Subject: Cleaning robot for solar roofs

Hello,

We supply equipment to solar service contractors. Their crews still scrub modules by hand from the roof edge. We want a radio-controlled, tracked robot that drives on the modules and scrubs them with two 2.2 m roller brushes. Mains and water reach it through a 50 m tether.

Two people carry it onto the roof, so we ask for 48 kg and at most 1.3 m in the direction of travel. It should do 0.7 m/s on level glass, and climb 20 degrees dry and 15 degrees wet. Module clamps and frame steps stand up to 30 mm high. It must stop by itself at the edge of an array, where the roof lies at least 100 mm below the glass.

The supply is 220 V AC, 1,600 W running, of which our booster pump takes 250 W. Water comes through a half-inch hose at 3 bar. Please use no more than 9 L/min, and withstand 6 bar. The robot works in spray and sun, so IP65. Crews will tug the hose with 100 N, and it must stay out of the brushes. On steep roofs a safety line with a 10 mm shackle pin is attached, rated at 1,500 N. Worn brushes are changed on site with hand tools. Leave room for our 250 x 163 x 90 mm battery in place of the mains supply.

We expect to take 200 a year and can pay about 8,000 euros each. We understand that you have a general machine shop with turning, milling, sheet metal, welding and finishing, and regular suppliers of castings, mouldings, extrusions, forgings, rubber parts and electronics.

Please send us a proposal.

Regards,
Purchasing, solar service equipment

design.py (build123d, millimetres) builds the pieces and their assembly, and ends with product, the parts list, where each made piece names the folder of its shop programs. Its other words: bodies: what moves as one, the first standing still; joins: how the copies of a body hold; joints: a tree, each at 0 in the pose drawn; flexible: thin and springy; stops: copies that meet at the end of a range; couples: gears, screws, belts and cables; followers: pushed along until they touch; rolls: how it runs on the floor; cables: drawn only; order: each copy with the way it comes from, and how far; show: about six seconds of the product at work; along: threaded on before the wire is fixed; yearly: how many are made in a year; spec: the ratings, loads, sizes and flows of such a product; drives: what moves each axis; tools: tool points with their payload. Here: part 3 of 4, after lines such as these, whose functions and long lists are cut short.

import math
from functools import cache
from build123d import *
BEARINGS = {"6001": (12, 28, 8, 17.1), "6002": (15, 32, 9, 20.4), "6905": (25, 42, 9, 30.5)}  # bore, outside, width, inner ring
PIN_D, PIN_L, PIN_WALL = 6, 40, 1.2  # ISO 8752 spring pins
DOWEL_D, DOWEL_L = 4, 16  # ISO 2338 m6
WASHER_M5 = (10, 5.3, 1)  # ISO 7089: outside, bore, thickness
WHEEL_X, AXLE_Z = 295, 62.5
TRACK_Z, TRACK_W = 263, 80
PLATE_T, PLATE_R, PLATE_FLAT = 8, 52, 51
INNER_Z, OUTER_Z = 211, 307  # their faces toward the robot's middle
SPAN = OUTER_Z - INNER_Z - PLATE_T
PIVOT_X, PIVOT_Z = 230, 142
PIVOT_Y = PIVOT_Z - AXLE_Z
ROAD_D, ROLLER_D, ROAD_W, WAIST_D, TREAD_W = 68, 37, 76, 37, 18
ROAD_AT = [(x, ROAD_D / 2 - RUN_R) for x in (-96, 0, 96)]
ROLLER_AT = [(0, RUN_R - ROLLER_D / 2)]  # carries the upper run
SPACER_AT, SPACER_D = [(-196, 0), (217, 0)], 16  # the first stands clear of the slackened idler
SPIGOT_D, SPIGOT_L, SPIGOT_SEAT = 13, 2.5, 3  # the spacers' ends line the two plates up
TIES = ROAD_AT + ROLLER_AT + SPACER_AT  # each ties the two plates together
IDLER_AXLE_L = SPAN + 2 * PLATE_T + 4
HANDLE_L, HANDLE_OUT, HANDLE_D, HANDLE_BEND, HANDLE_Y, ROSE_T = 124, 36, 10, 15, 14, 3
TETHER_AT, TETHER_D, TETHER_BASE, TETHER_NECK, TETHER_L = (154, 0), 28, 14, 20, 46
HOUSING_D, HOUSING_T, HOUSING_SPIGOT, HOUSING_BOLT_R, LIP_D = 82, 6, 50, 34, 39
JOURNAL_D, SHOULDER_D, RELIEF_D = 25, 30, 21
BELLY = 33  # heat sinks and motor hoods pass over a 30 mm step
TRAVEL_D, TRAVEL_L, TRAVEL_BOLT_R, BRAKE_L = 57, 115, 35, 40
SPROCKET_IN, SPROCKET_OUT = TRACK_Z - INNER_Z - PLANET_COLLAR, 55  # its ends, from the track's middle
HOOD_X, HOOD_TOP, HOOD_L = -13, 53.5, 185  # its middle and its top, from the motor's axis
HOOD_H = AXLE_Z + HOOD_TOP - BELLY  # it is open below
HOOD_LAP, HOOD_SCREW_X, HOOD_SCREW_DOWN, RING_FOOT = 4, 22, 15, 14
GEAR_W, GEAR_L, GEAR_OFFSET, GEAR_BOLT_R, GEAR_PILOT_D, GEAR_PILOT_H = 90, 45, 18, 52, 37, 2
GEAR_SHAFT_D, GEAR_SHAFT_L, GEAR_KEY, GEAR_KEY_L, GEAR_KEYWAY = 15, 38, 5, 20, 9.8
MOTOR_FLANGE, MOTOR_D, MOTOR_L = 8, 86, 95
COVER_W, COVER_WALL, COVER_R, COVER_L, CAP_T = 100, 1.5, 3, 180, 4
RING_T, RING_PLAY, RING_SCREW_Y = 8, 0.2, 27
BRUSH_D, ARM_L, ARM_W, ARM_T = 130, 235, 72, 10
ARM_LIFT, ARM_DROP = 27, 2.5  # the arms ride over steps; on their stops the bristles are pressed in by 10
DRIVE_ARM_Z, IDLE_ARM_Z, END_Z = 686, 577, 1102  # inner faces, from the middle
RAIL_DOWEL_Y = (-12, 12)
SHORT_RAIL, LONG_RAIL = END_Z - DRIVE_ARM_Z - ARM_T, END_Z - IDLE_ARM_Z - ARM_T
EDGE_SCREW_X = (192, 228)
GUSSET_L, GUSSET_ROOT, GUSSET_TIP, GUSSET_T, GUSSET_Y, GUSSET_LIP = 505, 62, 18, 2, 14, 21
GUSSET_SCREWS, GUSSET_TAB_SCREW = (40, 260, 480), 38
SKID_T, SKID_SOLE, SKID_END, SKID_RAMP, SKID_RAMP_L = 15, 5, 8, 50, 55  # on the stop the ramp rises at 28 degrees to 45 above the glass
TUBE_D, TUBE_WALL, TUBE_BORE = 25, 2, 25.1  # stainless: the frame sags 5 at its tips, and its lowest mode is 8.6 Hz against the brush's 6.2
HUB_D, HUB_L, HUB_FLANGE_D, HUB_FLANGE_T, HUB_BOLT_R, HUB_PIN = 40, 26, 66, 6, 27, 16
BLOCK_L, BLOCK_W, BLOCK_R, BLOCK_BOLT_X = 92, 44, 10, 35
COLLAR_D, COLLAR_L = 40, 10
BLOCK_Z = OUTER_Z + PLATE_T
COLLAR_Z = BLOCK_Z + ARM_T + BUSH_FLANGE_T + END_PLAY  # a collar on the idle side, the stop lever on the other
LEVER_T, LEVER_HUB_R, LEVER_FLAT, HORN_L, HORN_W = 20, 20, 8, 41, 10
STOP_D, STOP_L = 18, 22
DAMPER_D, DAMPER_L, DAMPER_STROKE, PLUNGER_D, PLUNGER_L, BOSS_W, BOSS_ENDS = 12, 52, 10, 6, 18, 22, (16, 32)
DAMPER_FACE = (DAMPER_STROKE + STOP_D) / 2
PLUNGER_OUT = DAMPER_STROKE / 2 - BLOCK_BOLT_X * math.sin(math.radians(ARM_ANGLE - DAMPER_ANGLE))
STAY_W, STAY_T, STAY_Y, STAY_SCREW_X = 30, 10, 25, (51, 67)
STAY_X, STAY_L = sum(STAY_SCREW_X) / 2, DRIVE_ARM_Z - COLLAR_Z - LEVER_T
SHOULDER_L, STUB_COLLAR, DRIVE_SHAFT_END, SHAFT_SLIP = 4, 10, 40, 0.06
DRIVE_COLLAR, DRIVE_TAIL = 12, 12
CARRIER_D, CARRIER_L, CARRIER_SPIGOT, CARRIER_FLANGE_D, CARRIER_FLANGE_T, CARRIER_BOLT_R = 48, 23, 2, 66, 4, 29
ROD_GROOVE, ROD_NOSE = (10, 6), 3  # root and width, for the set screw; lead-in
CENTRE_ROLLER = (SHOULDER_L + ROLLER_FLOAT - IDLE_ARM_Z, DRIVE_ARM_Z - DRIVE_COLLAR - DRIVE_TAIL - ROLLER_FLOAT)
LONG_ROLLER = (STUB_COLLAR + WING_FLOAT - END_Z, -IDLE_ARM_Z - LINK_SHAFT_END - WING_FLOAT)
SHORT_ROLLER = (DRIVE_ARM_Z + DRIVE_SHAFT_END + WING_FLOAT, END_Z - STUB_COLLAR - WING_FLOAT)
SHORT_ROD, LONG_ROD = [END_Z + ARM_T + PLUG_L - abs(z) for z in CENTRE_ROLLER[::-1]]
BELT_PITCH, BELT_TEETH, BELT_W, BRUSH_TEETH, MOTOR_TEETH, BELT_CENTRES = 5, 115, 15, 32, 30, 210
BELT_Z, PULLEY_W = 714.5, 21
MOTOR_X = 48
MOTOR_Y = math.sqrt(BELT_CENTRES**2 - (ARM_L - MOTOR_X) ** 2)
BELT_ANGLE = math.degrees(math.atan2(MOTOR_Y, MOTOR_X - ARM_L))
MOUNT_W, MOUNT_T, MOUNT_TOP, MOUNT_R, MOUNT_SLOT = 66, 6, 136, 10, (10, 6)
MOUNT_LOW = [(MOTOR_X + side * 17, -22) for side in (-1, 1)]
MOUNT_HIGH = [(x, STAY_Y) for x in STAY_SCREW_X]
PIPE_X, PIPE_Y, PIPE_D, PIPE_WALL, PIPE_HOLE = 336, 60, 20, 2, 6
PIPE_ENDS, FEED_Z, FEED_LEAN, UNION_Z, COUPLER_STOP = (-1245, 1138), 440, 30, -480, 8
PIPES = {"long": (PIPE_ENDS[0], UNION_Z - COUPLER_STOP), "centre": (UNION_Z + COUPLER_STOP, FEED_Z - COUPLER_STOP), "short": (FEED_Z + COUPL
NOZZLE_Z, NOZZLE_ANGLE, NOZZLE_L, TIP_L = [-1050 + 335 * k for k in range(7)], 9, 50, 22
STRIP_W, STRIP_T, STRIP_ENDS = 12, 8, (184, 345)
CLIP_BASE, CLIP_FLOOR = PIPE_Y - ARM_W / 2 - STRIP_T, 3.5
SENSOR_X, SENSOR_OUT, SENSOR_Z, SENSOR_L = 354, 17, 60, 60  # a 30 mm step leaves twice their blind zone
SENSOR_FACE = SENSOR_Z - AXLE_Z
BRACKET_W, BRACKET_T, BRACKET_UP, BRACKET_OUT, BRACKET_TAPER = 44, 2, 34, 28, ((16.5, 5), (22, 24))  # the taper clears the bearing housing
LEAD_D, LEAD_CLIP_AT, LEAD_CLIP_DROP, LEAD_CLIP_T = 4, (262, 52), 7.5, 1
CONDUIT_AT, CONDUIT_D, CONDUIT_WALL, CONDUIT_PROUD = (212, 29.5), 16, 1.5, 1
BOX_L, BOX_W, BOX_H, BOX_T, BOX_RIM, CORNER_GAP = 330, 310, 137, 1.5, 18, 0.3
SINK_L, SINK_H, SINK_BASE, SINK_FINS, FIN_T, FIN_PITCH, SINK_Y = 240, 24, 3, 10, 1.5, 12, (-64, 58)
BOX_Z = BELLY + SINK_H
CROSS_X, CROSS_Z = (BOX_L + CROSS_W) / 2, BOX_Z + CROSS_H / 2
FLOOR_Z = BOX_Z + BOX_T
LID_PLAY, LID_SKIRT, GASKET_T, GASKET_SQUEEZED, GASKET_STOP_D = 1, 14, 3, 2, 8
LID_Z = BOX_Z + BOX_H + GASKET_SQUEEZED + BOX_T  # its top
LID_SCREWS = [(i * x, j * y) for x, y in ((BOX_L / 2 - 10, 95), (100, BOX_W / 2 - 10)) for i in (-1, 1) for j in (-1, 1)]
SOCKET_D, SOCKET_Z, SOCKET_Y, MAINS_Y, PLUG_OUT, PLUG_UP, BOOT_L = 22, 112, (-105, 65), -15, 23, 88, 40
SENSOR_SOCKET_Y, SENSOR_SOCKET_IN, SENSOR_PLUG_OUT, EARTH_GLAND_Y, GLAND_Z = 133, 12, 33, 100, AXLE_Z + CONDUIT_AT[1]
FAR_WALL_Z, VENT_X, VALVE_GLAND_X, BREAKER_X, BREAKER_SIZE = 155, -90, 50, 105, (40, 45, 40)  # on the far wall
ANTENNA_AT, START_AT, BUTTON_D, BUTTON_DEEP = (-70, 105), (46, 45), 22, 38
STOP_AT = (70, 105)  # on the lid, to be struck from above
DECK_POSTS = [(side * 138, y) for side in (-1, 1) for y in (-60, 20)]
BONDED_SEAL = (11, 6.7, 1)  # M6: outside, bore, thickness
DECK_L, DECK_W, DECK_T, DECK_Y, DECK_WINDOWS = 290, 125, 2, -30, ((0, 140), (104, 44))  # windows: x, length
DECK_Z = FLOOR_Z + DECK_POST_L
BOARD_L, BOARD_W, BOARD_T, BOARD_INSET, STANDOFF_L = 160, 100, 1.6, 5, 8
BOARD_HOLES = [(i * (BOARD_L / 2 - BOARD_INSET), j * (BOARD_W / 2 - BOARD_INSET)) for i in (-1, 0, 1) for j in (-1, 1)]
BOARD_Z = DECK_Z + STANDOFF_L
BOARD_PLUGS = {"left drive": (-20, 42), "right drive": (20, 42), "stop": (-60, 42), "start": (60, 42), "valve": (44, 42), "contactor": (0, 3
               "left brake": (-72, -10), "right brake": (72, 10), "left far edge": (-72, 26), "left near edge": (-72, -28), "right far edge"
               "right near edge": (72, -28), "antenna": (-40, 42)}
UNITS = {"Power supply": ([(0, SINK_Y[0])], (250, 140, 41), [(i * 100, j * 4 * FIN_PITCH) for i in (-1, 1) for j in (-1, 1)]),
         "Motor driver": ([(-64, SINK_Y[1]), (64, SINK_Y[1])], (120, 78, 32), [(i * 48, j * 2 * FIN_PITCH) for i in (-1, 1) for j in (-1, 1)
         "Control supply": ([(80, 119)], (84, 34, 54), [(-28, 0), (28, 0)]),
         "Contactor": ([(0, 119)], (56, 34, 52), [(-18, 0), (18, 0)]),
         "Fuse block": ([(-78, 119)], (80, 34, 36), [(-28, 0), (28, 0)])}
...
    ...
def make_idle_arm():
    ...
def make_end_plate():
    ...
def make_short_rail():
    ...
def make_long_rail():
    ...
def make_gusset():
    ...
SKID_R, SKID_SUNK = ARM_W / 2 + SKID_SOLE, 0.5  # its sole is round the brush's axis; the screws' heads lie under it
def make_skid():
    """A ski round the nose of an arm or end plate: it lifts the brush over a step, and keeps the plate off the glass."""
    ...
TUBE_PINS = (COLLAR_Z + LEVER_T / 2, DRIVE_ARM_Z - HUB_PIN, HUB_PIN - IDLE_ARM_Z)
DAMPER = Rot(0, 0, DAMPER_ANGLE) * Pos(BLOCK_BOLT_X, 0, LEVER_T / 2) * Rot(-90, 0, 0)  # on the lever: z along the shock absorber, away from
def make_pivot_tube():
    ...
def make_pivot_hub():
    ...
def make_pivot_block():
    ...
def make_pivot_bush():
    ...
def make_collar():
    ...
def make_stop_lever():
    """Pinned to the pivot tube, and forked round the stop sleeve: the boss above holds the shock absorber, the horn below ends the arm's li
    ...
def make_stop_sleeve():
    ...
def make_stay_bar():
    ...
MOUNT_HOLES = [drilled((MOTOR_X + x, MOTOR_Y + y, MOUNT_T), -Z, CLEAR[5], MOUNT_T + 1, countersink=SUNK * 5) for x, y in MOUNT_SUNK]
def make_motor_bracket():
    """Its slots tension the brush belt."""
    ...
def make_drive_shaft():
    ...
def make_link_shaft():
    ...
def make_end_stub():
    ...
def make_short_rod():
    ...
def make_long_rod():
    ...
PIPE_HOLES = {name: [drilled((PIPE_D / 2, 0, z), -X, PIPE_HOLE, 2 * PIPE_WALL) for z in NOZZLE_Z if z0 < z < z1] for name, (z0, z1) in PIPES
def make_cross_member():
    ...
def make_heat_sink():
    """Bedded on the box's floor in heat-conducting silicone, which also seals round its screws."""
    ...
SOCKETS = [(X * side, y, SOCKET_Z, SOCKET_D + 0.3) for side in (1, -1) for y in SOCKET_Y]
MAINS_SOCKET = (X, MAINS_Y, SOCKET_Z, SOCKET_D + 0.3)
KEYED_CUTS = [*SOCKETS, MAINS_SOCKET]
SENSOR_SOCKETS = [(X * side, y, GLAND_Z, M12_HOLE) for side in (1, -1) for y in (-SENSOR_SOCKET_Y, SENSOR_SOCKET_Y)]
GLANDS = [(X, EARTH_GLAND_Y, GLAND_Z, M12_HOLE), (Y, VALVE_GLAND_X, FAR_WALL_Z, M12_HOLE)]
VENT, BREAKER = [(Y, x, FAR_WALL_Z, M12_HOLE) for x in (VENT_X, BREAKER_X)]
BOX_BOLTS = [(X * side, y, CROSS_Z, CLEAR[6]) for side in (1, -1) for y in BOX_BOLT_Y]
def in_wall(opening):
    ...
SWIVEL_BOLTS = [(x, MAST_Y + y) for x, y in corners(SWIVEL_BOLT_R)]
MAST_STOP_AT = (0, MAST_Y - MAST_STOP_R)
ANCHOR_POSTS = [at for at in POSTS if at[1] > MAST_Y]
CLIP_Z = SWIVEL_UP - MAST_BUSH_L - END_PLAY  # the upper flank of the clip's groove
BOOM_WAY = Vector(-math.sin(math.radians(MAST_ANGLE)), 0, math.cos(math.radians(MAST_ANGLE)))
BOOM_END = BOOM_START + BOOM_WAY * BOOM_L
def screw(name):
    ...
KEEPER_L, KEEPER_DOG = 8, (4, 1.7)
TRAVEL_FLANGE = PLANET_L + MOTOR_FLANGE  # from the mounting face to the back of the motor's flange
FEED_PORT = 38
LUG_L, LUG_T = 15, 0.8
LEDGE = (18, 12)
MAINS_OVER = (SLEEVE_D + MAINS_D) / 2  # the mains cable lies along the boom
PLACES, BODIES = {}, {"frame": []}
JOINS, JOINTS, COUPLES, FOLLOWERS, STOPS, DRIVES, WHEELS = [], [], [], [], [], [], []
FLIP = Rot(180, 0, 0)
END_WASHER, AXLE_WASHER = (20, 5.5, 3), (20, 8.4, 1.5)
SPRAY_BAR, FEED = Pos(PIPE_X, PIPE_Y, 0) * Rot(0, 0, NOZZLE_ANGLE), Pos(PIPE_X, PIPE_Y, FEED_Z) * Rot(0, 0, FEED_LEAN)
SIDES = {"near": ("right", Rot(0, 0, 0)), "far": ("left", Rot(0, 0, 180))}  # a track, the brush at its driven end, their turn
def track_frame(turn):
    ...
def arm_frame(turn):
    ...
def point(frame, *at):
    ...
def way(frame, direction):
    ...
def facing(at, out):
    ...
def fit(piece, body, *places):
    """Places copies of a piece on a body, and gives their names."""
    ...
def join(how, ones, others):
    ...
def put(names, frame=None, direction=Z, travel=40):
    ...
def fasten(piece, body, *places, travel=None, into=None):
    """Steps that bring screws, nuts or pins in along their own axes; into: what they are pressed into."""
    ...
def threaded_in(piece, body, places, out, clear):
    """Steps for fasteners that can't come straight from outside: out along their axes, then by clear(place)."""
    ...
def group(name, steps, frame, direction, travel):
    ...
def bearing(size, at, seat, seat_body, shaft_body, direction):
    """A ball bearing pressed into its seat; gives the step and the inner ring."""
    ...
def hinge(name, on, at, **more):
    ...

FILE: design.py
HOOD = Location(Plane((WHEEL_X + HOOD_X, HOOD_TOP, INNER_Z - TRAVEL_FLANGE + HOOD_LAP), -X, -Y))  # in the track frame


def mouth_of(hole):
    return facing(hole["at"], -Vector(*hole["along"]))


def travel_hood(name, at):
    """A hood with its gland, lowered over a travel motor and screwed to the ring at its mouth."""
    gland_at = at * mouth_of(HOOD_GLAND)
    steps = [put(fit("Travel hood", "frame", at)), *fasten("Motor gland", "frame", gland_at), *fasten("Hood nut", "frame", gland_at * Pos(0, 0, -BOX_T) * FLIP)]
    return group(name, steps, at, -Z, HOOD_H + 10) + fasten("Cover screw", "frame", *[at * mouth_of(hole) for hole in HOOD_HOLES])


def motor_cover(name, body, at):
    """A cover with its welded cap and gland, slid over a motor and screwed to the ring at its mouth."""
    cover, cap = fit("Motor cover", body, at), fit("Cover cap", body, at * Pos(0, 0, -COVER_L - CAP_T))
    join("weld", cap, cover)  # TIG
    steps = [put(cover), put(cap, at, -Z, 10), *fasten("Motor gland", body, at * Pos(0, 0, -COVER_L - CAP_T) * FLIP)]
    return group(name, steps, at, -Z, COVER_L + 10) + fasten("Cover screw", body, *[at * mouth_of(hole) for hole in COVER_HOLES])


def idle_wheel(name, piece, at, size, width):
    """A wheel with its two bearings, on a hinge of its own."""
    wheel = fit(piece, name, at)
    hinge(name, "frame", at)
    seats_at = [at * turn * Pos(0, 0, width / 2 - BEARINGS[size][2]) for turn in (Rot(0, 0, 0), FLIP)]
    first, second = [bearing(size, seat, wheel, name, "frame", Z)[0] for seat in seats_at]
    return wheel, [put(wheel), first, put(fit("Idler spacer" if piece == "Idler" else "Wheel spacer", "frame", seats_at[0] * FLIP), at, -Z, width), second]


def track_unit(side, turn):
    t, drive, riders = track_frame(turn), f"{side} track", {}
    at = lambda xy, z: t * Pos(*xy, z)
    ring_at, inside = at((WHEEL_X, 0), INNER_Z - TRAVEL_FLANGE - RING_T), INNER_Z + PLATE_T
    # Inner plate, with gearmotor, conduits and axles
    plate = fit("Inner plate", "frame", at((0, 0), INNER_Z))
    motor, shaft = fit("Travel gearmotor", "frame", at((WHEEL_X, 0), INNER_Z)), fit("Travel gearhead shaft", drive, at((WHEEL_X, 0), INNER_Z))
    conduits = fit("Lead conduit", "frame", *[at(xy, INNER_Z - CONDUIT_PROUD) for xy in CONDUITS])
    join("glue", conduits, plate)
    inner = [put(plate), put(motor + shaft, t, -Z, 50), *fasten("Gearhead screw", "frame", *[at(xy, inside) for xy in GEAR_BOLTS]),
             put(fit("Cover ring", "frame", ring_at), t, Y), *fasten("Travel motor bolt", "frame", *[ring_at * Pos(*xy) * FLIP for xy in RING_BOLTS]), put(conduits, t),
             put(fit("Strap foot", "frame", turn * Pos(0, -INNER_Z, STRAP_FOOT_Z - FOOT_T)), t, -Z),
             *fasten("Foot screw", "frame", *[at(xy, inside) for xy in FOOT_SCREWS]),
             put(fit("Wheel axle", "frame", *[at(xy, inside) for xy in ROAD_AT + ROLLER_AT]) + fit("Spacer", "frame", *[at(xy, inside - SPIGOT_L) for xy in SPACER_AT]), t),
             *fasten("Axle screw", "frame", *[at(xy, INNER_Z) * FLIP for xy in TIES]), *travel_hood(f"{side} travel hood", t * HOOD)]
    steps = group(f"{side} inner plate", inner, t, Z, 60) + fasten("Axle screw", "frame", *[at(xy, inside) for xy in CROSS_AT])
    # Wheels and track
    steps.append(put(fit("Wheel sleeve", "frame", *[at(xy, inside) for xy in ROAD_AT + ROLLER_AT]), t, Z, SPAN + 5))
    for name, piece, xy in zip(("road wheel 1", "road wheel 2", "road wheel 3", "carrier roller"), ("Road wheel",) * 3 + ("Track roller",), ROAD_AT + ROLLER_AT):
        riders[f"{side} {name}"], fitting = idle_wheel(f"{side} {name}", piece, at(xy, TRACK_Z), "6001", ROAD_W)
        steps += group(f"{side} {name} set", fitting, t, Z, SPAN + 5)
    steps.append(put(fit("Wheel sleeve", "frame", *[at(xy, OUTER_Z - WHEEL_SLEEVE[2]) for xy in ROAD_AT + ROLLER_AT]), t, Z, 20))
    riders[f"{side} idler"], idling = idle_wheel(f"{side} idler", "Idler", at((-WHEEL_X, 0), TRACK_Z), "6002", TRACK_W)
    idling += [put(fit("Idler axle", "frame", at((-WHEEL_X, 0), TRACK_Z - IDLER_AXLE_L / 2)), t, Z, IDLER_AXLE_L),
               *fasten("Idler sleeve", "frame", *[at((-WHEEL_X, 0), TRACK_Z) * end * Pos(0, 0, TRACK_W / 2) for end in (Rot(0, 0, 0), FLIP)], travel=20)]
    tension = lambda z: fasten("Tension screw", "frame", t * facing((-WHEEL_X - PLATE_FLAT, 0, z + PLATE_T / 2), -X))
    washer_z = TRACK_Z - SPROCKET_IN + KEYED_L
    sprocket, track = fit("Sprocket", drive, at((WHEEL_X, 0), TRACK_Z)), fit("Track", "frame", at((-WHEEL_X, 0), TRACK_Z))
    # The bearing is pressed on the sprocket beforehand; its outer ring slides in the housing
    journal = at((WHEEL_X, 0), TRACK_Z + SPROCKET_SHOULDER)
    rings = fit("Bearing 6905 outer", "frame", journal) + fit("Bearing 6905 inner", drive, journal)
    join("press", rings[1:], sprocket)
    driving = [put(sprocket), put(rings, t, Z, 25)]
    steps += [*group(f"{side} idler set", idling, t, Z, 30), *group(f"{side} sprocket set", driving, t, Z, 50),
              *fasten("End washer", drive, at((WHEEL_X, 0), washer_z), travel=80),
              *fasten("End screw", drive, at((WHEEL_X, 0), washer_z + END_WASHER[2]), travel=80),
              {"put": track, "in_place": "wound"}]  # endless: slipped on from the side with the idler at the slots' inner end
    # Outer plate, with handle, tether post and edge sensors; then the housing of the sprocket's bearing, and last the track's tension
    plate, housing = fit("Outer plate", "frame", at((0, 0), OUTER_Z)), fit("Bearing housing", "frame", at((WHEEL_X, 0), BLOCK_Z))
    mounts = [at((i * SENSOR_X, 0), BLOCK_Z) for i in (-1, 1)]
    outer = [put(plate), put(fit("Handle washer", "frame", *[at(xy, BLOCK_Z) for xy in HANDLE_AT]), t),
             put(fit("Handle", "frame", at((0, HANDLE_Y), BLOCK_Z + ROSE_T)), t), *fasten("Handle screw", "frame", *[at(xy, OUTER_Z) * FLIP for xy in HANDLE_AT]),
             put(fit("Tether post", "frame", at(TETHER_AT, BLOCK_Z)), t), *fasten("Tether bolt", "frame", at(TETHER_AT, OUTER_Z) * FLIP),
             put(fit("Sensor bracket", "frame", *mounts) + fit("Lead clip", "frame", *[at(xy, BLOCK_Z) for xy in LEAD_CLIPS]), t),
             *fasten("Sensor screw", "frame", *[at(xy, BLOCK_Z + BRACKET_T) for xy in SENSOR_SCREWS], *[at(xy, BLOCK_Z + 2 * LEAD_CLIP_T) for xy in LEAD_CLIPS])]
    for k, mount in enumerate(mounts, 1):  # both nuts go on over the sensor's face
        upright = lambda y, out: mount * facing((0, y, SENSOR_OUT), out)
        sensing = [put(fit("Edge sensor", "frame", upright(SENSOR_FACE, Y))), put(fit("Sensor nut", "frame", upright(BRACKET_UP, Y)), t, -Y, SENSOR_L)]
        outer += group(f"{side} sensor {k}", sensing, t, Y, SENSOR_L) + fasten("Sensor nut", "frame", upright(BRACKET_UP - BRACKET_T, -Y), travel=SENSOR_L)
    steps += [*group(f"{side} outer plate", outer, t, Z, 40), *fasten("Axle washer", "frame", *[at(xy, BLOCK_Z) for xy in ROAD_AT + SPACER_AT]),
              *fasten("Axle screw", "frame", *[at(xy, BLOCK_Z + AXLE_WASHER[2]) for xy in ROAD_AT + SPACER_AT], *[at(xy, BLOCK_Z) for xy in ROLLER_AT]),
              put(housing, t), *fasten("Housing screw", "frame", *[at(xy, BLOCK_Z + HOUSING_T) for xy in HOUSING_BOLTS]),
              *fasten("Hub cap", "frame", at((WHEEL_X, 0), BLOCK_Z + HOUSING_T), into=housing), *tension(INNER_Z), *tension(OUTER_Z)]
    hinge(drive, "frame", at((WHEEL_X, 0), TRACK_Z))
    COUPLES.extend({"follows": name, "drive": drive, "between": wheel + sprocket, "belt": track[0]} for name, wheel in riders.items())
    # 250 W at 3000 rpm, 20:1, 6 A and 9 A; 0.83 m/s at 2770 rpm
    DRIVES.append({"joint": drive, "by": motor + shaft, "rated": 13.5, "peak": 20, "speed": 830, "brake": True})
    WHEELS.extend([[drive, sprocket[0]], [f"{side} idler", riders[f"{side} idler"][0]]])
    return steps

def brush_module(side, turn):
    t, m = track_frame(turn), arm_frame(turn)
    arm, brush, pinion, plunging = f"{side} arm", f"{side} brush", f"{side} brush motor", f"{side} damper"
    b, at = m * Pos(ARM_L, 0, 0) * Rot(0, 0, BELT_ANGLE), lambda xy, z: m * Pos(*xy, z)
    # Inner faces of the arms and end plates, with z outward
    drive_face, idle_face, short_face, long_face = Pos(0, 0, DRIVE_ARM_Z), Pos(0, 0, -IDLE_ARM_Z) * FLIP, Pos(0, 0, END_Z), Pos(0, 0, -END_Z) * FLIP
    rail_screws = lambda face: fasten("Rail screw", arm, *[m * face * facing((*xy, 0), -Z) for xy in RAIL_SCREWS])

    def with_shaft(piece, face, shaft_piece):
        """A plate with its bearing."""
        plate, shaft = fit(piece, arm, m * face), fit(shaft_piece, brush, b * face)
        seated, race = bearing("6905", b * face, plate, arm, brush, -Z)
        join("press", race, shaft)
        return [put(plate), seated, put(shaft, m * face, -Z, 50)]

    def with_dowels(piece, length, place):
        """A rail, offered to the outer face of its arm."""
        rail_copy = fit(piece, arm, m * place)
        ends = [m * place * facing((x - out.X * DOWEL_L / 2, y, ARM_T / 2), out) for x, out in ((0, -X), (length, X)) for y in RAIL_DOWEL_Y]
        return group(f"{side} {piece.lower()}", [put(rail_copy), *fasten("Dowel", arm, *ends, travel=DOWEL_L, into=rail_copy)], m * place, X, 20)

    # Pivot tube, with everything that slides onto it
    ears = [t * Pos(PIVOT_X, PIVOT_Y, 0) * end * Pos(0, 0, BLOCK_Z) for end in (Rot(0, 0, 0), FLIP)]
    pivoting = [put(fit("Pivot tube", arm, m))]
    for k, ear in enumerate(ears):
        block, bush = fit("Pivot block", "frame", ear), fit("Pivot bush", "frame", ear * Pos(0, 0, ARM_T))
        join("press", bush, block)
        pivoting += group(f"{side} pivot block {k + 1}", [put(block), put(bush, ear)], ear, Z, 400)
    pivoting += [put(fit("Collar", arm, at((0, 0), -COLLAR_Z - COLLAR_L)), m, -Z, 400),
                 *fasten("Collar screw", arm, m * facing((0, TUBE_D / 2 + 8, -COLLAR_Z - COLLAR_L / 2), Y))]
    lever, boss = fit("Stop lever", arm, at((0, 0), COLLAR_Z)), at((0, 0), COLLAR_Z) * DAMPER
    damper, plunger = fit("Arm damper", arm, boss * Pos(0, 0, DAMPER_FACE)), fit("Damper plunger", plunging, boss * Pos(0, 0, DAMPER_FACE - PLUNGER_OUT))
    pivoting += group(f"{side} stay", [put(lever), put(damper + plunger, boss, Z, 30), *fasten("Damper nut", arm, boss * Pos(0, 0, BOSS_ENDS[1]), travel=DAMPER_L),
                                       put(fit("Stay bar", arm, at((STAY_X, STAY_Y), COLLAR_Z + LEVER_T)), m),
                                       *fasten("Stay screw", arm, *[at(xy, COLLAR_Z) * FLIP for xy in MOUNT_HIGH])], m, Z, 400)
    hubs = fit("Pivot hub", arm, m * drive_face * FLIP, m * idle_face * FLIP)
    pivoting += [put(hubs[:1], m, Z, 50), put(hubs[1:], m, -Z, 50),
                 *fasten("Cross pin", arm, *[m * facing((0, -PIN_L / 2, z), Y) for z in TUBE_PINS], travel=PIN_L + 10, into=lever + hubs),
                 *fasten("Dowel", arm, *[m * face * Pos(*HUB_DOWEL, -HUB_FLANGE_T) for face in (drive_face, idle_face)], travel=DOWEL_L, into=hubs)]
    # The two arms, each with its rail
    gusset_at = m * Location(Plane((RAIL_BACK, GUSSET_Y, -IDLE_ARM_Z - ARM_T), -Z, Y))
    idle = [*with_shaft("Idle arm", idle_face, "Link shaft"), *with_dowels("Long rail", LONG_RAIL, Location(Plane((RAIL_BACK, 0, -IDLE_ARM_Z - ARM_T), -Z, X))),
            *rail_screws(idle_face),
            put(fit("Gusset", arm, gusset_at), m, Y),
            *fasten("Gusset screw", arm, *[gusset_at * facing((x, GUSSET_T, -GUSSET_Y), Y) for x in GUSSET_SCREWS],
                    gusset_at * facing((GUSSET_T, GUSSET_TAB_SCREW, -GUSSET_Y), X))]
    driving = [*with_shaft("Drive arm", drive_face, "Drive shaft"),
               *with_dowels("Short rail", SHORT_RAIL, Location(Plane((RAIL_BACK + ARM_T, 0, DRIVE_ARM_Z + ARM_T), Z, -X))), *rail_screws(drive_face)]
    tail = b * drive_face * Pos(0, 0, -DRIVE_COLLAR - SEAT_DEEP)
    rings = fit("Bearing 6905 outer", arm, tail) + fit("Bearing 6905 inner", brush, tail)
    join("press", rings[1:], driving[2]["put"])
    driving += [put(rings, m, -Z, 25), put(fit("Bearing carrier", arm, at((ARM_L, 0), DRIVE_ARM_Z)), m, -Z),
                *fasten("Carrier screw", arm, *[at(xy, DRIVE_ARM_Z - CARRIER_FLANGE_T) * FLIP for xy in CARRIER_BOLTS])]
    steps = [*idle, *group(f"{side} pivot", pivoting, m, Z, 30), *group(f"{side} drive arm", driving, m, Z, 30),
             *threaded_in("Hub screw", arm, [m * face * Rot(0, 0, 45 + 90 * k) * Pos(HUB_BOLT_R, 0, -HUB_FLANGE_T) * FLIP for face in (drive_face, idle_face)
                                             for k in range(4)], 17, lambda at: way(at, X * 250))]
    # Motor, pulleys and belt
    face_z, motor_at = DRIVE_ARM_Z + ARM_T, (MOTOR_X, MOTOR_Y + GEAR_OFFSET)
    spun, keyed = at((MOTOR_X, MOTOR_Y), 0) * Rot(0, 0, BELT_ANGLE + 180 / MOTOR_TEETH), b * Rot(0, 0, 90)
    motor = fit("Brush gearmotor", arm, at((MOTOR_X, MOTOR_Y), face_z - RING_T) * Rot(0, 0, -90))
    output = fit("Brush gearhead shaft", pinion, spun * Pos(0, 0, face_z - RING_T))
    small, large = fit("Motor pulley", pinion, spun * Pos(0, 0, BELT_Z)), fit("Brush pulley", brush, keyed * Pos(0, 0, BELT_Z))
    set_screw = lambda frame, body, d: fasten("Pulley screw", body, frame * facing((0, d / 2 + 6, BELT_Z), Y), travel=25)
    geared = [put(fit("Face plate", arm, at(motor_at, face_z - RING_T))), put(motor + output, m, -Z, 50),
              *fasten("Brush motor bolt", arm, *[at(motor_at, face_z - RING_T - GEAR_L - MOTOR_FLANGE) * Pos(*xy) * FLIP for xy in corners(GEAR_BOLT_R)]),
              *motor_cover(f"{side} brush cover", arm, at(motor_at, face_z)), put(fit("Motor bracket", arm, at((0, 0), face_z)), m),
              *fasten("Face screw", arm, *[at(hole["at"][:2], face_z + MOUNT_T) for hole in MOUNT_HOLES]), put(small, m), *set_screw(spun, pinion, GEAR_SHAFT_D)]
    steps += [*group(f"{side} brush drive", geared, m, Y, 200), *fasten("Washer M5", arm, *[at(xy, face_z + MOUNT_T) for xy in MOUNT_HIGH + MOUNT_LOW]),
              *fasten("Stay screw", arm, *[at(xy, face_z + MOUNT_T + WASHER_M5[2]) for xy in MOUNT_HIGH]),
              *fasten("Bracket screw", arm, *[at(xy, face_z + MOUNT_T + WASHER_M5[2]) for xy in MOUNT_LOW]),
              put(fit("Key", brush, keyed * Pos(0, 0, BELT_Z)), keyed, X, 10), put(large, m, Z, 40), *set_screw(keyed, brush, JOURNAL_D - SHAFT_SLIP)]
    belt = fit("Brush belt", arm, b * Pos(0, 0, BELT_Z))
    steps.append({"put": belt, "in_place": "wound"})  # endless: hung on the motor's flanged pulley, then slid onto the plain one while slack
    # End plates, skids and pipe brackets
    for name, face in (("short", short_face), ("long", long_face)):
        steps += [*group(f"{side} {name} end", with_shaft("End plate", face, "End stub"), m * face, Z, 30), *rail_screws(face * Pos(0, 0, ARM_T) * FLIP)]
    middles = [(face * Pos(0, 0, ARM_T / 2)).position.Z for face in (short_face, long_face, drive_face, idle_face)]
    strips = fit("Pipe bracket", arm, *[m * Location(Plane((0, ARM_W / 2, z), X, Y)) for z in middles])
    steps += [put(fit("Skid", arm, *[at((ARM_L, 0), z - SKID_T / 2) for z in middles]), m, (X - Y).normalized(), 60), put(strips, m, Y, 60),
              *fasten("Skid screw", arm, *[m * facing((x, SKID_SUNK - SKID_R, z), -Y) for x in EDGE_SCREW_X for z in middles]),
              *fasten("Edge screw", arm, *[m * facing((x, ARM_W / 2 + STRIP_T, z), Y) for x in EDGE_SCREW_X for z in middles])]
    # Spray bar
    clips = fit("Pipe clip", arm, *[at((PIPE_X, PIPE_Y), z) for z in middles])
    steps += [put(clips, m, Y), *fasten("Clip screw", arm, *[m * facing((PIPE_X, ARM_W / 2 + STRIP_T + CLIP_FLOOR, z), Y) for z in middles], travel=40)]
    bar = m * SPRAY_BAR
    pipes = {name: fit(f"{name.title()} pipe", arm, bar) for name in PIPES}
    feed, union = fit("Feed tee", arm, m * FEED), fit("Pipe union", arm, at((PIPE_X, PIPE_Y), UNION_Z))

    def nozzles(name, direction):
        made = []
        for z in sorted((hole["at"][2] for hole in PIPE_HOLES[name]), reverse=direction.Z < 0):
            nozzle = fit("Nozzle", arm, bar * Pos(0, 0, z))
            join("clamp", nozzle, pipes[name])
            # Its clip really hinges open and shuts round the pipe, on an O-ring over the hole
            made += [put(nozzle, m, direction, round(PIPES[name][1] - PIPES[name][0])), *fasten("Nozzle tip", arm, bar * Pos(NOZZLE_L, 0, z) * Rot(0, 90, 0))]
        return made

    caps = fit("Pipe cap", arm, at((PIPE_X, PIPE_Y), PIPE_ENDS[1]), at((PIPE_X, PIPE_Y), PIPE_ENDS[0]) * FLIP)
    spraying = [put(pipes["centre"]), *nozzles("centre", Z), put(feed, m), put(pipes["short"], m), *nozzles("short", Z), put(caps[:1], m),
                put(union, m, -Z), put(pipes["long"], m, -Z), *nozzles("long", -Z), put(caps[1:], m, -Z)]
    join("glue", feed * 2 + union * 2 + caps, [pipes[name][0] for name in ("short", "centre", "centre", "long", "short", "long")])  # solvent cement
    join("snap", clips, (pipes["short"] + pipes["long"]) * 2)
    steps += group(f"{side} spray bar", spraying, m, Y, 60)
    # The rollers come last, as when they are changed: each is held in from below, and a rod is pushed through from either end and locked by one screw
    for piece, ends in (("Centre roller", CENTRE_ROLLER), ("Short roller", SHORT_ROLLER), ("Long roller", LONG_ROLLER)):
        steps.append(put(fit(piece, brush, b * Pos(0, 0, ends[0])), m, -Y, BRUSH_D))
    for piece, length, face in (("Short rod", SHORT_ROD, short_face), ("Long rod", LONG_ROD, long_face)):
        steps += [*fasten(piece, brush, b * face, travel=length + 10),
                  *fasten("Rod screw", brush, b * face * facing((0, ROD_GROOVE[0] / 2 + 8, -STUB_COLLAR / 2), Y), travel=15)]
    # Onto the chassis
    sleeve = fit("Stop sleeve", "frame", ears[0] * Pos(BLOCK_BOLT_X, 0, ARM_T))
    bolts = [ear * Pos(i * BLOCK_BOLT_X, 0, 0) for ear in ears for i in (1, -1)]
    hinge(arm, "frame", m, range=[-ARM_LIFT, ARM_DROP], holds_by="load")
    hinge(brush, arm, b * Pos(0, 0, BELT_Z))
    hinge(pinion, arm, spun * Pos(0, 0, BELT_Z))
    JOINTS.append({"name": plunging, "type": "slide", "on": arm, "moves": plunging, "at": point(boss, 0, 0, DAMPER_FACE), "axis": way(boss, -Z),
                   "range": [-PLUNGER_OUT, DAMPER_STROKE - PLUNGER_OUT]})
    FOLLOWERS.append({"joint": plunging, "between": plunger + sleeve, "toward": 1})  # its return spring is inside
    STOPS.extend({"joint": arm, "at": angle, "between": piece + sleeve} for angle, piece in ((-ARM_LIFT, lever), (ARM_DROP, damper)))
    COUPLES.append({"follows": pinion, "drive": brush, "between": small + large, "belt": belt[0]})
    DRIVES.append({"joint": brush, "by": motor + output, "rated": 5.5, "peak": 11, "speed": 2250})  # 250 W at 3000 rpm, 7.5:1 and 32:30, 6 A and 12 A
    return [*group(f"{side} brush module", steps, t, Y, 300), put(sleeve, t), *fasten("Stop bolt", "frame", bolts[0] * Pos(0, 0, ARM_T + STOP_L)),
            *fasten("Block bolt", "frame", *[bolt * Pos(0, 0, ARM_T) for bolt in bolts[1:]]),
            *fasten("Lock nut M8", "frame", *[bolt * Pos(0, 0, -PLATE_T) * FLIP for bolt in bolts], travel=20)]


def earth_point(sheet, at, clear):
    """A stud clinched into the sheet whose far face is at, with its serrated washer, lug and lock nut."""
    stud, lug_z = fit("Earth stud", "frame", at), BOX_T + EARTH_WASHER[2]
    join("press", stud, sheet)
    return [put(stud, at, -Z, 20), *[step for piece, z in (("Earth washer", BOX_T), ("Earth lug", lug_z), ("Earth nut", lug_z + LUG_T))
                                     for step in threaded_in(piece, "frame", [at * Pos(0, 0, z)], 15, clear)]]


EARTHS = {name: Pos(*at, BOX_Z) * Rot(0, 0, turn) for name, (at, turn) in FLOOR_STUDS.items()}
LID_EARTH = Pos(*LID_STUD, LID_Z) * FLIP


def control_box():
    level, behind = Location(), Pos(0, 0, -BOX_T) * FLIP
    box, rim = fit("Box", "frame", Pos(0, 0, BOX_Z)), fit("Box rim", "frame", Pos(0, 0, BOX_Z + BOX_H - BOX_T))
    join("weld", rim, box)  # TIG, all round, as are the corners
    upward = lambda at: Z * (LID_Z + 40) - at.position
    steps = [put(box), put(rim, level, Z, 10), *threaded_in("Clinch nut M4", "frame", [Pos(*at, BOX_Z + BOX_H - BOX_T) * FLIP for at in LID_SCREWS], 15, upward)]
    join("press", [step["put"][0] for step in steps[2:]], rim)
    bolted = [in_wall(at) * behind for at in BOX_BOLTS]
    for end in (1, -1):
        steps.append(put(fit("Cross member", "frame", Pos(end * CROSS_X, INNER_Z, CROSS_Z) * Rot(90, 0, 0)), level, X * end, 30))
    steps += threaded_in("Bonded seal", "frame", bolted, 20, upward) + threaded_in("Box bolt", "frame", [at * Pos(0, 0, BONDED_SEAL[2]) for at in bolted], 20, upward)
    steps += fasten("Cable gland", "frame", *map(in_wall, GLANDS)) + fasten("Vent", "frame", in_wall(VENT))
    steps += threaded_in("Gland nut", "frame", [in_wall(at) * behind for at in (*GLANDS, VENT)], 30, upward)
    steps += fasten("Sensor socket", "frame", *map(in_wall, SENSOR_SOCKETS), travel=20)
    steps += threaded_in("Sensor nut", "frame", [in_wall(at) * behind for at in SENSOR_SOCKETS], 30, upward)
    for at in EARTHS.values():
        steps += earth_point(box, at, upward)
    steps.append(put(fit("Heat sink", "frame", *[Pos(0, y, BOX_Z) for y in SINK_Y]), level, -Z, 30))
    for name, (places, _, _) in UNITS.items():
        fixing, under = ("Sink screw", BOX_Z - SINK_BASE) if name in COOLED else ("Sealing screw", BOX_Z)
        steps += [put(fit(name, "frame", *[Pos(*at, FLOOR_Z) for at in places]), level, Z, BOX_H + 10),
                  *fasten(fixing, "frame", *[Pos(*at, under) * FLIP for at in UNIT_SCREWS[name]], travel=SINK_H + 12)]
    steps += [{"put": fit("Breaker", "frame", in_wall(BREAKER) * Pos(0, 0, -BOX_T)), "path": [list(-Y * 50), list(Z * 80)]},
              *fasten("Sensor nut", "frame", in_wall(BREAKER), travel=30)]
    steps += fasten("Motor socket", "frame", *map(in_wall, SOCKETS), travel=25) + fasten("Mains socket", "frame", in_wall(MAINS_SOCKET), travel=25)
    steps += fasten("Panel nut", "frame", *[in_wall(at) * behind for at in KEYED_CUTS], travel=20)
    for at in KEYED_CUTS:
        plug = fit("Mains plug" if at is MAINS_SOCKET else "Motor plug", "frame", in_wall(at))
        steps.append(put(plug + fit("Mains plug boot" if at is MAINS_SOCKET else "Motor plug boot", "frame", in_wall(at) * facing((0, PLUG_UP, PLUG_OUT), Y)),
                         in_wall(at), Z, 15))
    steps += [put(fit("Deck post", "frame", *[Pos(*at, FLOOR_Z) for at in DECK_POSTS]), level, Z, BOX_H + 10),
              *fasten("Bonded seal", "frame", *[Pos(*at, BOX_Z) * FLIP for at in DECK_POSTS]),
              *fasten("Post bolt", "frame", *[Pos(*at, BOX_Z - BONDED_SEAL[2]) * FLIP for at in DECK_POSTS])]
    deck, on_deck = fit("Deck", "frame", Pos(0, DECK_Y, DECK_Z)), lambda z: [Pos(x, y + DECK_Y, z) for x, y in BOARD_HOLES]
    standoffs = fit("Standoff", "frame", *on_deck(DECK_Z))
    join("press", standoffs, deck)
    steps += group("deck", [put(deck), put(standoffs, level, -Z, 15), put(fit("Controller board", "frame", Pos(0, DECK_Y, BOARD_Z)), level),
                            *fasten("Board screw", "frame", *on_deck(BOARD_Z + BOARD_T))], level, Z, 80)
    steps += fasten("Deck screw", "frame", *[Pos(*at, DECK_Z + DECK_T) for at in DECK_POSTS])
    gasket = fit("Lid gasket", "frame", Pos(0, 0, BOX_Z + BOX_H))
    cover = fit("Lid", "frame", Pos(0, 0, LID_Z) * FLIP)
    lid = [put(cover), *earth_point(cover, LID_EARTH, lambda at: -Z * LID_SKIRT), *fasten("Antenna", "frame", Pos(*ANTENNA_AT, LID_Z), travel=20),
           *fasten("Sensor nut", "frame", Pos(*ANTENNA_AT, LID_Z) * behind, travel=20)]
    for piece, at in (("Start button", START_AT), ("Stop button", STOP_AT)):
        lid += fasten(piece, "frame", Pos(*at, LID_Z), travel=BUTTON_DEEP + 5) + fasten("Panel nut", "frame", Pos(*at, LID_Z) * behind, travel=BUTTON_DEEP + 5)
    return [*steps, put(gasket, level), *fasten("Gasket stop", "frame", *[Pos(*at, BOX_Z + BOX_H) for at in LID_SCREWS]), *group("lid", lid, level, Z, 70),
            *fasten("Sealing screw", "frame", *[Pos(*at, LID_Z) for at in LID_SCREWS])]


SWIVEL = Pos(0, MAST_Y, SWIVEL_Z)
PORT = SWIVEL * Pos(0, -PORT_FLAT, PORT_Z) * Rot(90, 0, 0)
VALVE = PORT * Pos(0, 0, NIPPLE_OUT)
SADDLE = Pos(CORD_X, ANCHOR_ENDS[1], SWIVEL_Z + CORD_UP) * Rot(-90, 0, 0)
MAST_EARTH = SWIVEL * Pos(0, FINGER_EARTH_R, HEAD_Z + HEAD_RIM_T + FINGER_T) * Rot(0, 0, -90)
TEE = VALVE * Pos(0, 0, VALVE_L)
BOOM = Location(Plane(Vector(0, MAST_Y, MAST_Z) + BOOM_END, Y.cross(BOOM_WAY), BOOM_WAY)) * Rot(0, 0, 60)  # at its tip: z along it, x toward the mains cable
TIES_AT = (-30, -110, -SLEEVE_L + 4)


def hose_mast():
    level = Location()
    housing, bush, spindle = fit("Swivel housing", "frame", SWIVEL), fit("Mast bush", "frame", SWIVEL * Pos(0, 0, SWIVEL_UP)), fit("Spindle", "mast", SWIVEL)
    finger, stop = fit("Stop finger", "mast", SWIVEL * Pos(0, 0, HEAD_Z + HEAD_RIM_T) * Rot(0, 0, 90)), Pos(*MAST_STOP_AT, SWIVEL_Z)
    stopping = [*fasten("Stop spacer", "frame", stop), *fasten("Mast stop", "frame", stop * Pos(0, 0, MAST_STOP_L)),
                *fasten("Lock nut M8", "frame", stop * Pos(0, 0, -PLATFORM_T) * FLIP)]
    tube, coupling = fit("Mast tube", "mast", Pos(0, MAST_Y, MAST_Z)), fit("Hose coupling", "mast", BOOM)
    sleeve = fit("Boom sleeve", "mast", BOOM * Pos(0, 0, -COUPLING_GRIP - SLEEVE_L))
    ties = fit("Cable tie", "mast", *[BOOM * Pos(0, 0, z - COUPLING_GRIP) for z in TIES_AT])
    join("press", bush + sleeve, housing + tube)
    join("weld", tube + finger, spindle)  # TIG, all round
    join("tie", ties, sleeve)
    nipple = fit("Valve nipple", "frame", PORT) + fit("Port seal", "frame", PORT) + fit("Nipple nut", "frame", PORT * Pos(0, 0, PORT_SEAL[2]))
    swivel = [put(fit("Platform", "frame", Pos(0, 0, PLATFORM_Z))), put(housing, level, Z, SWIVEL_DOWN + 10),
              *fasten("Swivel screw", "frame", *[Pos(*at, SWIVEL_Z + SWIVEL_FLANGE_T) for at in SWIVEL_BOLTS]),
              *stopping, put(nipple, PORT, Z, 20), *fasten("Water valve", "frame", VALVE, travel=20), *fasten("Water tee", "frame", TEE, travel=15)]
    steps = [put(fit("Strap", "frame", Pos(0, 0, STRAP_FOOT_Z))), put(fit("Mast post", "frame", *[Pos(*at, STRAP_Z + STRAP_T) for at in POSTS]), level),
             *fasten("Post screw", "frame", *[Pos(*at, STRAP_Z) * FLIP for at in POSTS]), *group("swivel", swivel, level, Z, 100),
             *fasten("Platform screw", "frame", *[Pos(*at, SWIVEL_Z) for at in POSTS if at not in ANCHOR_POSTS]),
             put(fit("Cord anchor", "frame", Pos(0, 0, SWIVEL_Z)), level), *fasten("Anchor screw", "frame", *[Pos(*at, SWIVEL_Z + ANCHOR_T) for at in ANCHOR_POSTS]),
             *fasten("Cord saddle", "frame", SADDLE), *fasten("Saddle screw", "frame", *[SADDLE * Pos(i * SADDLE_SCREW_X, 0, SADDLE_H) for i in (-1, 1)])]
    mast = [put(spindle), put(finger, level), put(tube, level), *fasten("Earth lug", "mast", MAST_EARTH), *fasten("Earth screw", "mast", MAST_EARTH * Pos(0, 0, LUG_T)),
            put(bush, level, -Z, SPINDLE_DOWN + HEAD_Z + 5), put(fit("Mast clip", "mast", SWIVEL * Pos(0, 0, CLIP_Z - CLIP_T)), level, -X, 25),
            {"put": fit("Swivel seal", "mast", SWIVEL * Pos(0, 0, SEAL_Z)), "in_place": "opened"},
            put(sleeve, BOOM, Z, SLEEVE_L + 30), put(coupling, BOOM), {"put": ties, "in_place": "tied"}]
    steps += [*group("mast", mast, level, Z, 90), *fasten("Keeper screw", "frame", SWIVEL * facing((0, KEEPER_GROOVE[0] / 2 + 0.1 + KEEPER_L, KEEPER_Z), Y))]
    hinge("mast", "frame", SWIVEL * FLIP, range=[-MAST_RANGE, MAST_RANGE], holds_by="load")
    STOPS.extend({"joint": "mast", "at": i * MAST_RANGE, "between": [*finger, "Mast stop-1"]} for i in (-1, 1))
    return [*group("strap", steps, level, Z, 200), *fasten("Strap screw", "frame", *[Pos(*at, STRAP_FOOT_Z + STRAP_T) for at in STRAP_SCREWS])]


SCREWS = {  # all A2-70 stainless; those without a lock nut have a threadlocking patch
    "Axle screw": "ISO7380 M8x20", "Tension screw": "ISO4762 M5x60", "Housing screw": "ISO7380 M5x12", "Handle screw": "ISO7380 M5x20", "Tether bolt": "ISO4762 M8x20",
    "Travel motor bolt": "ISO4762 M5x25", "Brush motor bolt": "ISO4762 M6x60", "Cover screw": "ISO7380 M4x8", "Sensor screw": "ISO7380 M3x10",
    "Collar screw": "ISO4026 M5x8", "Pulley screw": "ISO4026 M5x6", "Rod screw": "ISO4026 M5x8", "Rail screw": "ISO4762 M5x20", "Gusset screw": "ISO7380 M4x10",
    "Hub screw": "ISO4762 M5x14", "Face screw": "ISO10642 M5x12", "Stay screw": "ISO4762 M5x30", "Bracket screw": "ISO4762 M5x16", "Edge screw": "ISO4762 M4x16",
    "Skid screw": "ISO10642 M4x12", "Clip screw": "ISO7380 M4x10", "Stop bolt": "ISO4762 M8x50", "Block bolt": "ISO4762 M8x30", "Post bolt": "ISO7380 M6x12",
    "Box bolt": "ISO7380 M6x16", "Board screw": "ISO7380 M3x6", "Deck screw": "ISO4762 M5x12", "Foot screw": "ISO7380 M6x20", "Swivel screw": "ISO4762 M4x10",
    "Post screw": "ISO10642 M4x16", "Platform screw": "ISO4762 M4x16", "Mast stop": "ISO4762 M8x25", "Earth screw": "ISO7380 M4x6", "Strap screw": "ISO4762 M6x16",
    "End screw": "ISO4762 M5x16", "Gearhead screw": "ISO7380 M5x16", "Carrier screw": "ISO4762 M4x12", "Anchor screw": "ISO4762 M4x20", "Saddle screw": "ISO4762 M4x16"}

ORDER = control_box()
for track_side, (_, half_turn) in SIDES.items():
    ORDER += track_unit(track_side, half_turn)
ORDER += fasten("Sensor plug", "frame", *map(in_wall, SENSOR_SOCKETS)) + hose_mast()
for brush_side, half_turn in SIDES.values():
    ORDER += brush_module(brush_side, half_turn)


# ---- Cables and tubes
def cable(d, finish, *corners, widest=None, straight=(0, 0)):
    """A cable along straight legs, each corner rounded as widely as its legs allow; its ends stay straight for so long.
    A corner that starts with a body's name rides on it."""
    bodies = [corner[0] if isinstance(corner[0], str) else "frame" for corner in corners]
    spots = [Vector(*corner[-3:]) for corner in corners]
    legs = [b - a for a, b in zip(spots, spots[1:])]
    ways = [leg.normalized() for leg in legs]
    turns = [0, *[math.tan(math.radians(a.get_angle(b)) / 2) for a, b in zip(ways, ways[1:])], 0]
    free = [leg.length - straight[0] * (k == 0) - straight[1] * (k == len(legs) - 1) for k, leg in enumerate(legs)]
    fits = [length / (a + b) if a + b else math.inf for length, a, b in zip(free, turns, turns[1:])]
    marks = [(bodies[0], spots[0], ways[0])]
    for k, (a, b) in enumerate(zip(ways, ways[1:]), 1):
        r = min(fits[k - 1], fits[k], widest or math.inf)
        crest = spots[k] + (b - a).normalized() * r * (math.hypot(1, turns[k]) - 1)
        marks += [(bodies[k], spots[k] - a * r * turns[k], a), (bodies[k], crest, (a + b).normalized()), (bodies[k], spots[k] + b * r * turns[k], b)]
    marks.append((bodies[-1], spots[-1], ways[-1]))
    marks = [mark for mark, after in zip(marks, marks[1:]) if (after[1] - mark[1]).length > 2] + marks[-1:]
    return {"d": d, "finish": finish, "through": [[body, [round(v, 2) for v in at], [round(v, 4) for v in along]] for body, at, along in marks]}


def wire(d, finish, *corners):
    return cable(d, finish, *corners, widest=4 * d)


def pair(d, finishes, *corners):
    """Two single wires side by side."""
    spots, wires = [Vector(*corner) for corner in corners], []
    for finish, shift in zip(finishes, (Vector(1, 1, 1) * 0.55 * d, Vector(1, 1, 1) * -0.55 * d)):
        first, last = [at + shift - along * shift.dot(along)
                       for at, along in ((spots[0], (spots[1] - spots[0]).normalized()), (spots[-1], (spots[-2] - spots[-1]).normalized()))]
        wires.append(wire(d, finish, *map(tuple, (first, *[at + shift for at in spots[1:-1]], last))))
    return wires


def terminal(name, side, y, over, copy=0):
    """A terminal on a unit's ledge, and the corner above it."""
    places, (length, _, height), _ = UNITS[name]
    x = places[copy][0] + side * (length - LEDGE[0]) / 2
    return [(x, y, FLOOR_Z + height - LEDGE[1]), (x, y, over)]


def plug(name, over=184):
    """A plug on the board, and the corner above it."""
    x, y = BOARD_PLUGS[name]
    return [(x, y + DECK_Y, BOARD_Z + BOARD_T), (x, y + DECK_Y, over)]


def lug(earth, out):
    """The end of an earth lug, and a corner out beyond it."""
    return [point(earth, 0, LUG_L + y, BOX_T + EARTH_WASHER[2] + 2.5) for y in (0, out)]


def on(body, frame, *at):
    return (body, *point(frame, *at))


BLACK, GREY, BLUE, EARTH, AC, DC = "black rubber", "grey rubber", "#1f4fa8 plastic", "#7fae2c plastic", ("brown plastic", "blue plastic"), ("red plastic", "black plastic")
SOCKET_X, PLUG_X, PLUG_TOP = BOX_L / 2 - 18, BOX_L / 2 + PLUG_OUT, SOCKET_Z + PLUG_UP + 10  # a socket's solder cups; where a cable enters its plug
NEAR_Y, FAR_Y = SOCKET_Y
BUTTON_BACK, BREAKER_BACK, BREAKER_UNDER = LID_Z - BUTTON_DEEP, BOX_W / 2 - BOX_T - BREAKER_SIZE[2], FAR_WALL_Z - BREAKER_SIZE[1] / 2
RIGHT, LEFT = [arm_frame(turn) for _, turn in SIDES.values()]


def sensor_lead(frame, i):
    """From its plug through the conduit and the clip into the side of the edge sensor at that end of a track."""
    (x, y), clip_y, clip_z = CONDUIT_AT, LEAD_CLIP_AT[1] - LEAD_CLIP_DROP, BLOCK_Z + LEAD_CLIP_T + LEAD_D / 2
    top, out = SENSOR_FACE + SENSOR_L - 5, BLOCK_Z + SENSOR_OUT
    route = [(BOX_L / 2 + SENSOR_PLUG_OUT, y, SENSOR_SOCKET_Y), (x, y, SENSOR_SOCKET_Y), (x, y, out), (x + 22, clip_y - 6, out), (x + 36, clip_y, clip_z),
             (WHEEL_X + 20, clip_y, clip_z), (SENSOR_X - 20, top, out), (SENSOR_X - 4, top, out)]
    return cable(LEAD_D, "light grey rubber", *[point(frame, i * u, v, w) for u, v, w in route], widest=20)

# In the box, and on to valve, mast and sensors
CABLES = [*pair(3, AC, (SOCKET_X, MAINS_Y, SOCKET_Z), (118, MAINS_Y, SOCKET_Z), (118, 60, 146), (118, BREAKER_BACK, 146)),
          *pair(3, AC, (98, BREAKER_BACK, 142), (98, 50, 142), *terminal("Power supply", 1, -35, 128)[::-1]),
          *pair(2, AC, (113, 125, BREAKER_UNDER), *terminal("Control supply", 1, 125, 120)[:1]),
          wire(3, EARTH, (SOCKET_X, MAINS_Y, 106), (128, MAINS_Y, 106), (126, 32, 100), (140, 45, 100), *lug(EARTHS["inlet"], 15)[::-1]),
          wire(3, EARTH, *lug(EARTHS["supply"], 14), (132, -44, 104), *terminal("Power supply", 1, -52, 104)[::-1]),
          wire(3, EARTH, *lug(EARTHS["lid"], 15), (-140, 90, 172), (-140, -20, 172), *lug(LID_EARTH, 50)[::-1]),  # slack, so that the lid lifts off
          wire(4, "#27402c plastic", *lug(EARTHS["mast"], 20), (132, EARTH_GLAND_Y, GLAND_Z), (208, EARTH_GLAND_Y, GLAND_Z), (208, EARTH_GLAND_Y, 290), (130, 110, 330),
               on("mast", MAST_EARTH, 0, 50, 2.5), on("mast", MAST_EARTH, 0, LUG_L, 2.5)),
          *pair(4, DC, *terminal("Power supply", -1, -35, 126), *terminal("Contactor", 1, 119, 126)[::-1]),
          *pair(4, DC, *terminal("Contactor", -1, 119, 122), *terminal("Fuse block", 1, 119, 122)[::-1]),
          *pair(3.5, DC, *terminal("Fuse block", -1, 110, 106), *terminal("Motor driver", 1, 85, 106)[::-1]),
          *pair(3.5, DC, *terminal("Fuse block", -1, 127, 138), *terminal("Motor driver", -1, 70, 138, copy=1)[::-1]),
          *pair(2, DC, *terminal("Control supply", -1, 110, 140), (10, 70, 188), *plug("supply", 188)[::-1]),
          wire(4, GREY, *plug("contactor"), (0, 119, 184), (0, 119, FLOOR_Z + UNITS["Contactor"][1][2])),
          wire(5, GREY, *plug("stop", 180), (-60, 50, 180), (-20, 90, 138), (*STOP_AT, 138), (*STOP_AT, BUTTON_BACK)),
          wire(5, GREY, *plug("start", 180), (78, 55, 180), (78, 55, 138), (*START_AT, 138), (*START_AT, BUTTON_BACK)),
          wire(5, BLACK, *plug("valve", 180), (20, 40, 180), (VALVE_GLAND_X, 130, FAR_WALL_Z), (VALVE_GLAND_X, 198, FAR_WALL_Z), (VALVE_GLAND_X, 198, 255),
               point(VALVE, VALVE_GLAND_X, 34.5, VALVE_L / 2), point(VALVE, 16, 34.5, VALVE_L / 2)),
          wire(3, BLACK, *plug("antenna", 182), (-55, 60, 182), (-65, 85, 166), (*ANTENNA_AT, 166), (*ANTENNA_AT, LID_Z - 12))]
for side, i, driver, travel_y in (("left", -1, 0, NEAR_Y), ("right", 1, 1, FAR_Y)):
    CABLES += [wire(6, BLACK, (i * SOCKET_X, FAR_Y, SOCKET_Z), *terminal("Motor driver", i, FAR_Y, SOCKET_Z, driver)[::-1]),
               wire(6, BLACK, (i * SOCKET_X, NEAR_Y, SOCKET_Z), (i * 129, NEAR_Y, SOCKET_Z), (i * 129, NEAR_Y, 76), (i * 153, -78, 84), (i * 153, 42, 86),
                    *terminal("Motor driver", i, 42, 100, driver)[::-1]),  # round the battery bay
               wire(4, GREY, *plug(f"{side} drive"), *terminal("Motor driver", -i, 44, 184, driver)[::-1]),
               wire(3, GREY, *plug(f"{side} brake", 176), (i * 128, travel_y, 176), (i * 128, travel_y, SOCKET_Z + 7), (i * SOCKET_X, travel_y, SOCKET_Z + 7))]
    for end, j in (("near", -1), ("far", 1)):
        CABLES.append(wire(LEAD_D, GREY, *plug(f"{side} {end} edge"), (i * 135, j * SENSOR_SOCKET_Y, 184), (i * 135, j * SENSOR_SOCKET_Y, GLAND_Z),
                           (i * (BOX_L / 2 - SENSOR_SOCKET_IN), j * SENSOR_SOCKET_Y, GLAND_Z)))
CABLES += [sensor_lead(track_frame(turn), i) for _, turn in SIDES.values() for i in (-1, 1)]

# Outside: the motors' cables, the blue water tubes, and the tether of mains cable and hose
TRAVEL_X, TRAVEL_Z, TRAVEL_BACK = WHEEL_X + HOOD_X, BELLY + HOOD_H / 2, INNER_Z - TRAVEL_FLANGE - TRAVEL_L - BRAKE_L
CORD_Y, CORD_Z = ANCHOR_ENDS[1] + MAINS_D / 2, SWIVEL_Z + CORD_UP
BRUSH_BACK = DRIVE_ARM_Z + ARM_T - RING_T - GEAR_L - MOTOR_FLANGE - MOTOR_L
TEE_AT = point(TEE, 0, 0, TEE_OUT)
GRIPPED = (BOOT_L - 10, 56)  # in the plug's boot; in the motor's cover and gland


def to_brush_motor(arm, frame, out):
    return [on(arm, frame, MOTOR_X, MOTOR_Y + GEAR_OFFSET, z) for z in (BRUSH_BACK - out, BRUSH_BACK)]


def to_spray_bar(arm, frame, over):
    return [on(arm, frame * FEED, 0, y, 0) for y in (over, FEED_PORT - 12)]


# The mains cord lies slack from its plug to the saddle, and from there in a loop that lets the mast turn
TO_SADDLE = cable(MAINS_D, BLACK, (PLUG_X, MAINS_Y, PLUG_TOP), (PLUG_X, MAINS_Y, 335), (120, 150, CORD_Z - 40), (CORD_X, CORD_Y, CORD_Z - 40), (CORD_X, CORD_Y, CORD_Z),
                  straight=(BOOT_L - 10, SADDLE_W / 2))
FROM_SADDLE = cable(MAINS_D, BLACK, (CORD_X, CORD_Y, CORD_Z), (CORD_X, CORD_Y, 380), (40, 150, 435), ("mast", -15, MAST_Y + 22, 525),
                    on("mast", BOOM, MAINS_OVER + 6, 0, -BOOM_L - 10), on("mast", BOOM, MAINS_OVER, 0, 30 - BOOM_L), on("mast", BOOM, MAINS_OVER, 0, -40),
                    on("mast", BOOM, MAINS_OVER + 8, 0, -5), ("mast", -730, MAST_Y + 14, 590), straight=(SADDLE_W / 2, 0))
CABLES += [cable(10, BLACK, (-PLUG_X, NEAR_Y, PLUG_TOP), (-PLUG_X, NEAR_Y, 300), (-70, -110, 335), (45, -130, 280), (0, -185, 195), (-130, -180, 168),
                 (-TRAVEL_X, -165, 163), (-TRAVEL_X, -165, TRAVEL_Z), (-TRAVEL_X, TRAVEL_BACK, TRAVEL_Z), straight=GRIPPED),
           cable(10, BLACK, (PLUG_X, FAR_Y, PLUG_TOP), (PLUG_X, FAR_Y, 320), (140, 140, 330), (150, 185, 215), (TRAVEL_X, 165, 163), (TRAVEL_X, 165, TRAVEL_Z),
                 (TRAVEL_X, -TRAVEL_BACK, TRAVEL_Z), straight=GRIPPED),
           cable(10, BLACK, (-PLUG_X, FAR_Y, PLUG_TOP), (-PLUG_X, FAR_Y, 345), (-225, 215, 415), ("left arm", -300, 340, 360), *to_brush_motor("left arm", LEFT, 150),
                 straight=GRIPPED),
           cable(10, BLACK, (PLUG_X, NEAR_Y, PLUG_TOP), (PLUG_X, NEAR_Y, 290), (125, -75, 335), (125, -10, 420), (70, -110, 435), (45, -150, 290), (120, -250, 280),
                 *to_brush_motor("right arm", RIGHT, 130), straight=GRIPPED),
           cable(12, BLUE, (12 - TEE_ARM, *TEE_AT[1:]), (-85, *TEE_AT[1:]), (-140, 110, 209), (-255, 140, 203), ("left arm", -370, 280, 228),
                 *to_spray_bar("left arm", LEFT, 130), straight=(12, 12)),
           cable(12, BLUE, (TEE_ARM - 12, *TEE_AT[1:]), (110, *TEE_AT[1:]), (200, -65, 205), (320, -145, 172), ("right arm", 440, -270, 228),
                 *to_spray_bar("right arm", RIGHT, 150), straight=(12, 12)),
           {**TO_SADDLE, "through": TO_SADDLE["through"] + FROM_SADDLE["through"][1:]},
           cable(16, "#f0a020 rubber", on("mast", BOOM, 0, 0, 40), on("mast", BOOM, 0, 0, 130), ("mast", -735, MAST_Y, 534)),
           cable(4, BLACK, *[on("mast", BOOM * Rot(0, 0, -60), *at)
                             for at in ((10, -9, -50), (22, -14, 20), (8, -16, 95), (-26, -14, 80), (-20, -12, 10), (-8, -11, -50))])]  # hanging loop


def copies(name, piece=None):
    piece = piece or screw(SCREWS[name])
    return [at * piece for at in PLACES[name]]


if __name__ == "__main__":
    assembly = Compound(children=[
        *copies("Outer plate", make_outer_plate()),  # Outer plate
        *copies("Inner plate", make_inner_plate()),  # Inner plate
        *copies("Cross member", make_cross_member()),  # Cross member
        *copies("Heat sink", make_heat_sink()),  # Heat sink
        *copies("Sprocket", make_sprocket()),  # Sprocket
        *copies("Idler", make_idler()),  # Idler
        *copies("Bearing housing", make_bearing_housing()),  # Bearing housing
        *copies("Idler axle", make_idler_axle()),  # Idler axle
        *copies("Idler sleeve", make_idler_sleeve()),  # Idler sleeve
        *copies("Idler spacer", make_idler_spacer()),  # Idler spacer
        *copies("Road wheel", make_road_wheel()),  # Road wheel
        *copies("Track roller", make_track_roller()),  # Track roller
        *copies("Wheel axle", make_wheel_axle()),  # Wheel axle
        *copies("Wheel sleeve", make_wheel_sleeve()),  # Wheel sleeve
        *copies("Wheel spacer", make_wheel_spacer()),  # Wheel spacer
        *copies("Spacer", make_spacer()),  # Spacer
        *copies("Handle", make_handle()),  # Handle
        *copies("Tether post", make_tether_post()),  # Tether post
        *copies("Sensor bracket", make_sensor_bracket()),  # Sensor bracket
        *copies("Lead conduit", make_lead_conduit()),  # Lead conduit
        *copies("Cover ring", make_cover_ring()),  # Cover ring
        *copies("Travel hood", make_travel_hood()),  # Travel hood
        *copies("Face plate", make_face_plate()),  # Face plate
        *copies("Motor cover", make_motor_cover()),  # Motor cover
        *copies("Cover cap", make_cover_cap()),  # Cover cap
        *copies("Drive arm", make_drive_arm()),  # Drive arm
        *copies("Bearing carrier", make_bearing_carrier()),  # Bearing carrier
        *copies("Idle arm", make_idle_arm()),  # Idle arm
        *copies("End plate", make_end_plate()),  # End plate
        *copies("Short rail", make_short_rail()),  # Short rail
        *copies("Long rail", make_long_rail()),  # Long rail
        *copies("Gusset", make_gusset()),  # Gusset
        *copies("Skid", make_skid()),  # Skid
        *copies("Pivot tube", make_pivot_tube()),  # Pivot tube
        *copies("Pivot hub", make_pivot_hub()),  # Pivot hub
        *copies("Pivot block", make_pivot_block()),  # Pivot block
        *copies("Pivot bush", make_pivot_bush()),  # Pivot bush
        *copies("Collar", make_collar()),  # Collar
        *copies("Stop lever", make_stop_lever()),  # Stop lever
        *copies("Stop sleeve", make_stop_sleeve()),  # Stop sleeve
        *copies("Stay bar", make_stay_bar()),  # Stay bar
        *copies("Motor bracket", make_motor_bracket()),  # Motor bracket
        *copies("Drive shaft", make_drive_shaft()),  # Drive shaft
        *copies("Link shaft", make_link_shaft()),  # Link shaft
        *copies("End stub", make_end_stub()),  # End stub
        *copies("Short rod", make_short_rod()),  # Short rod
        *copies("Long rod", make_long_rod()),  # Long rod
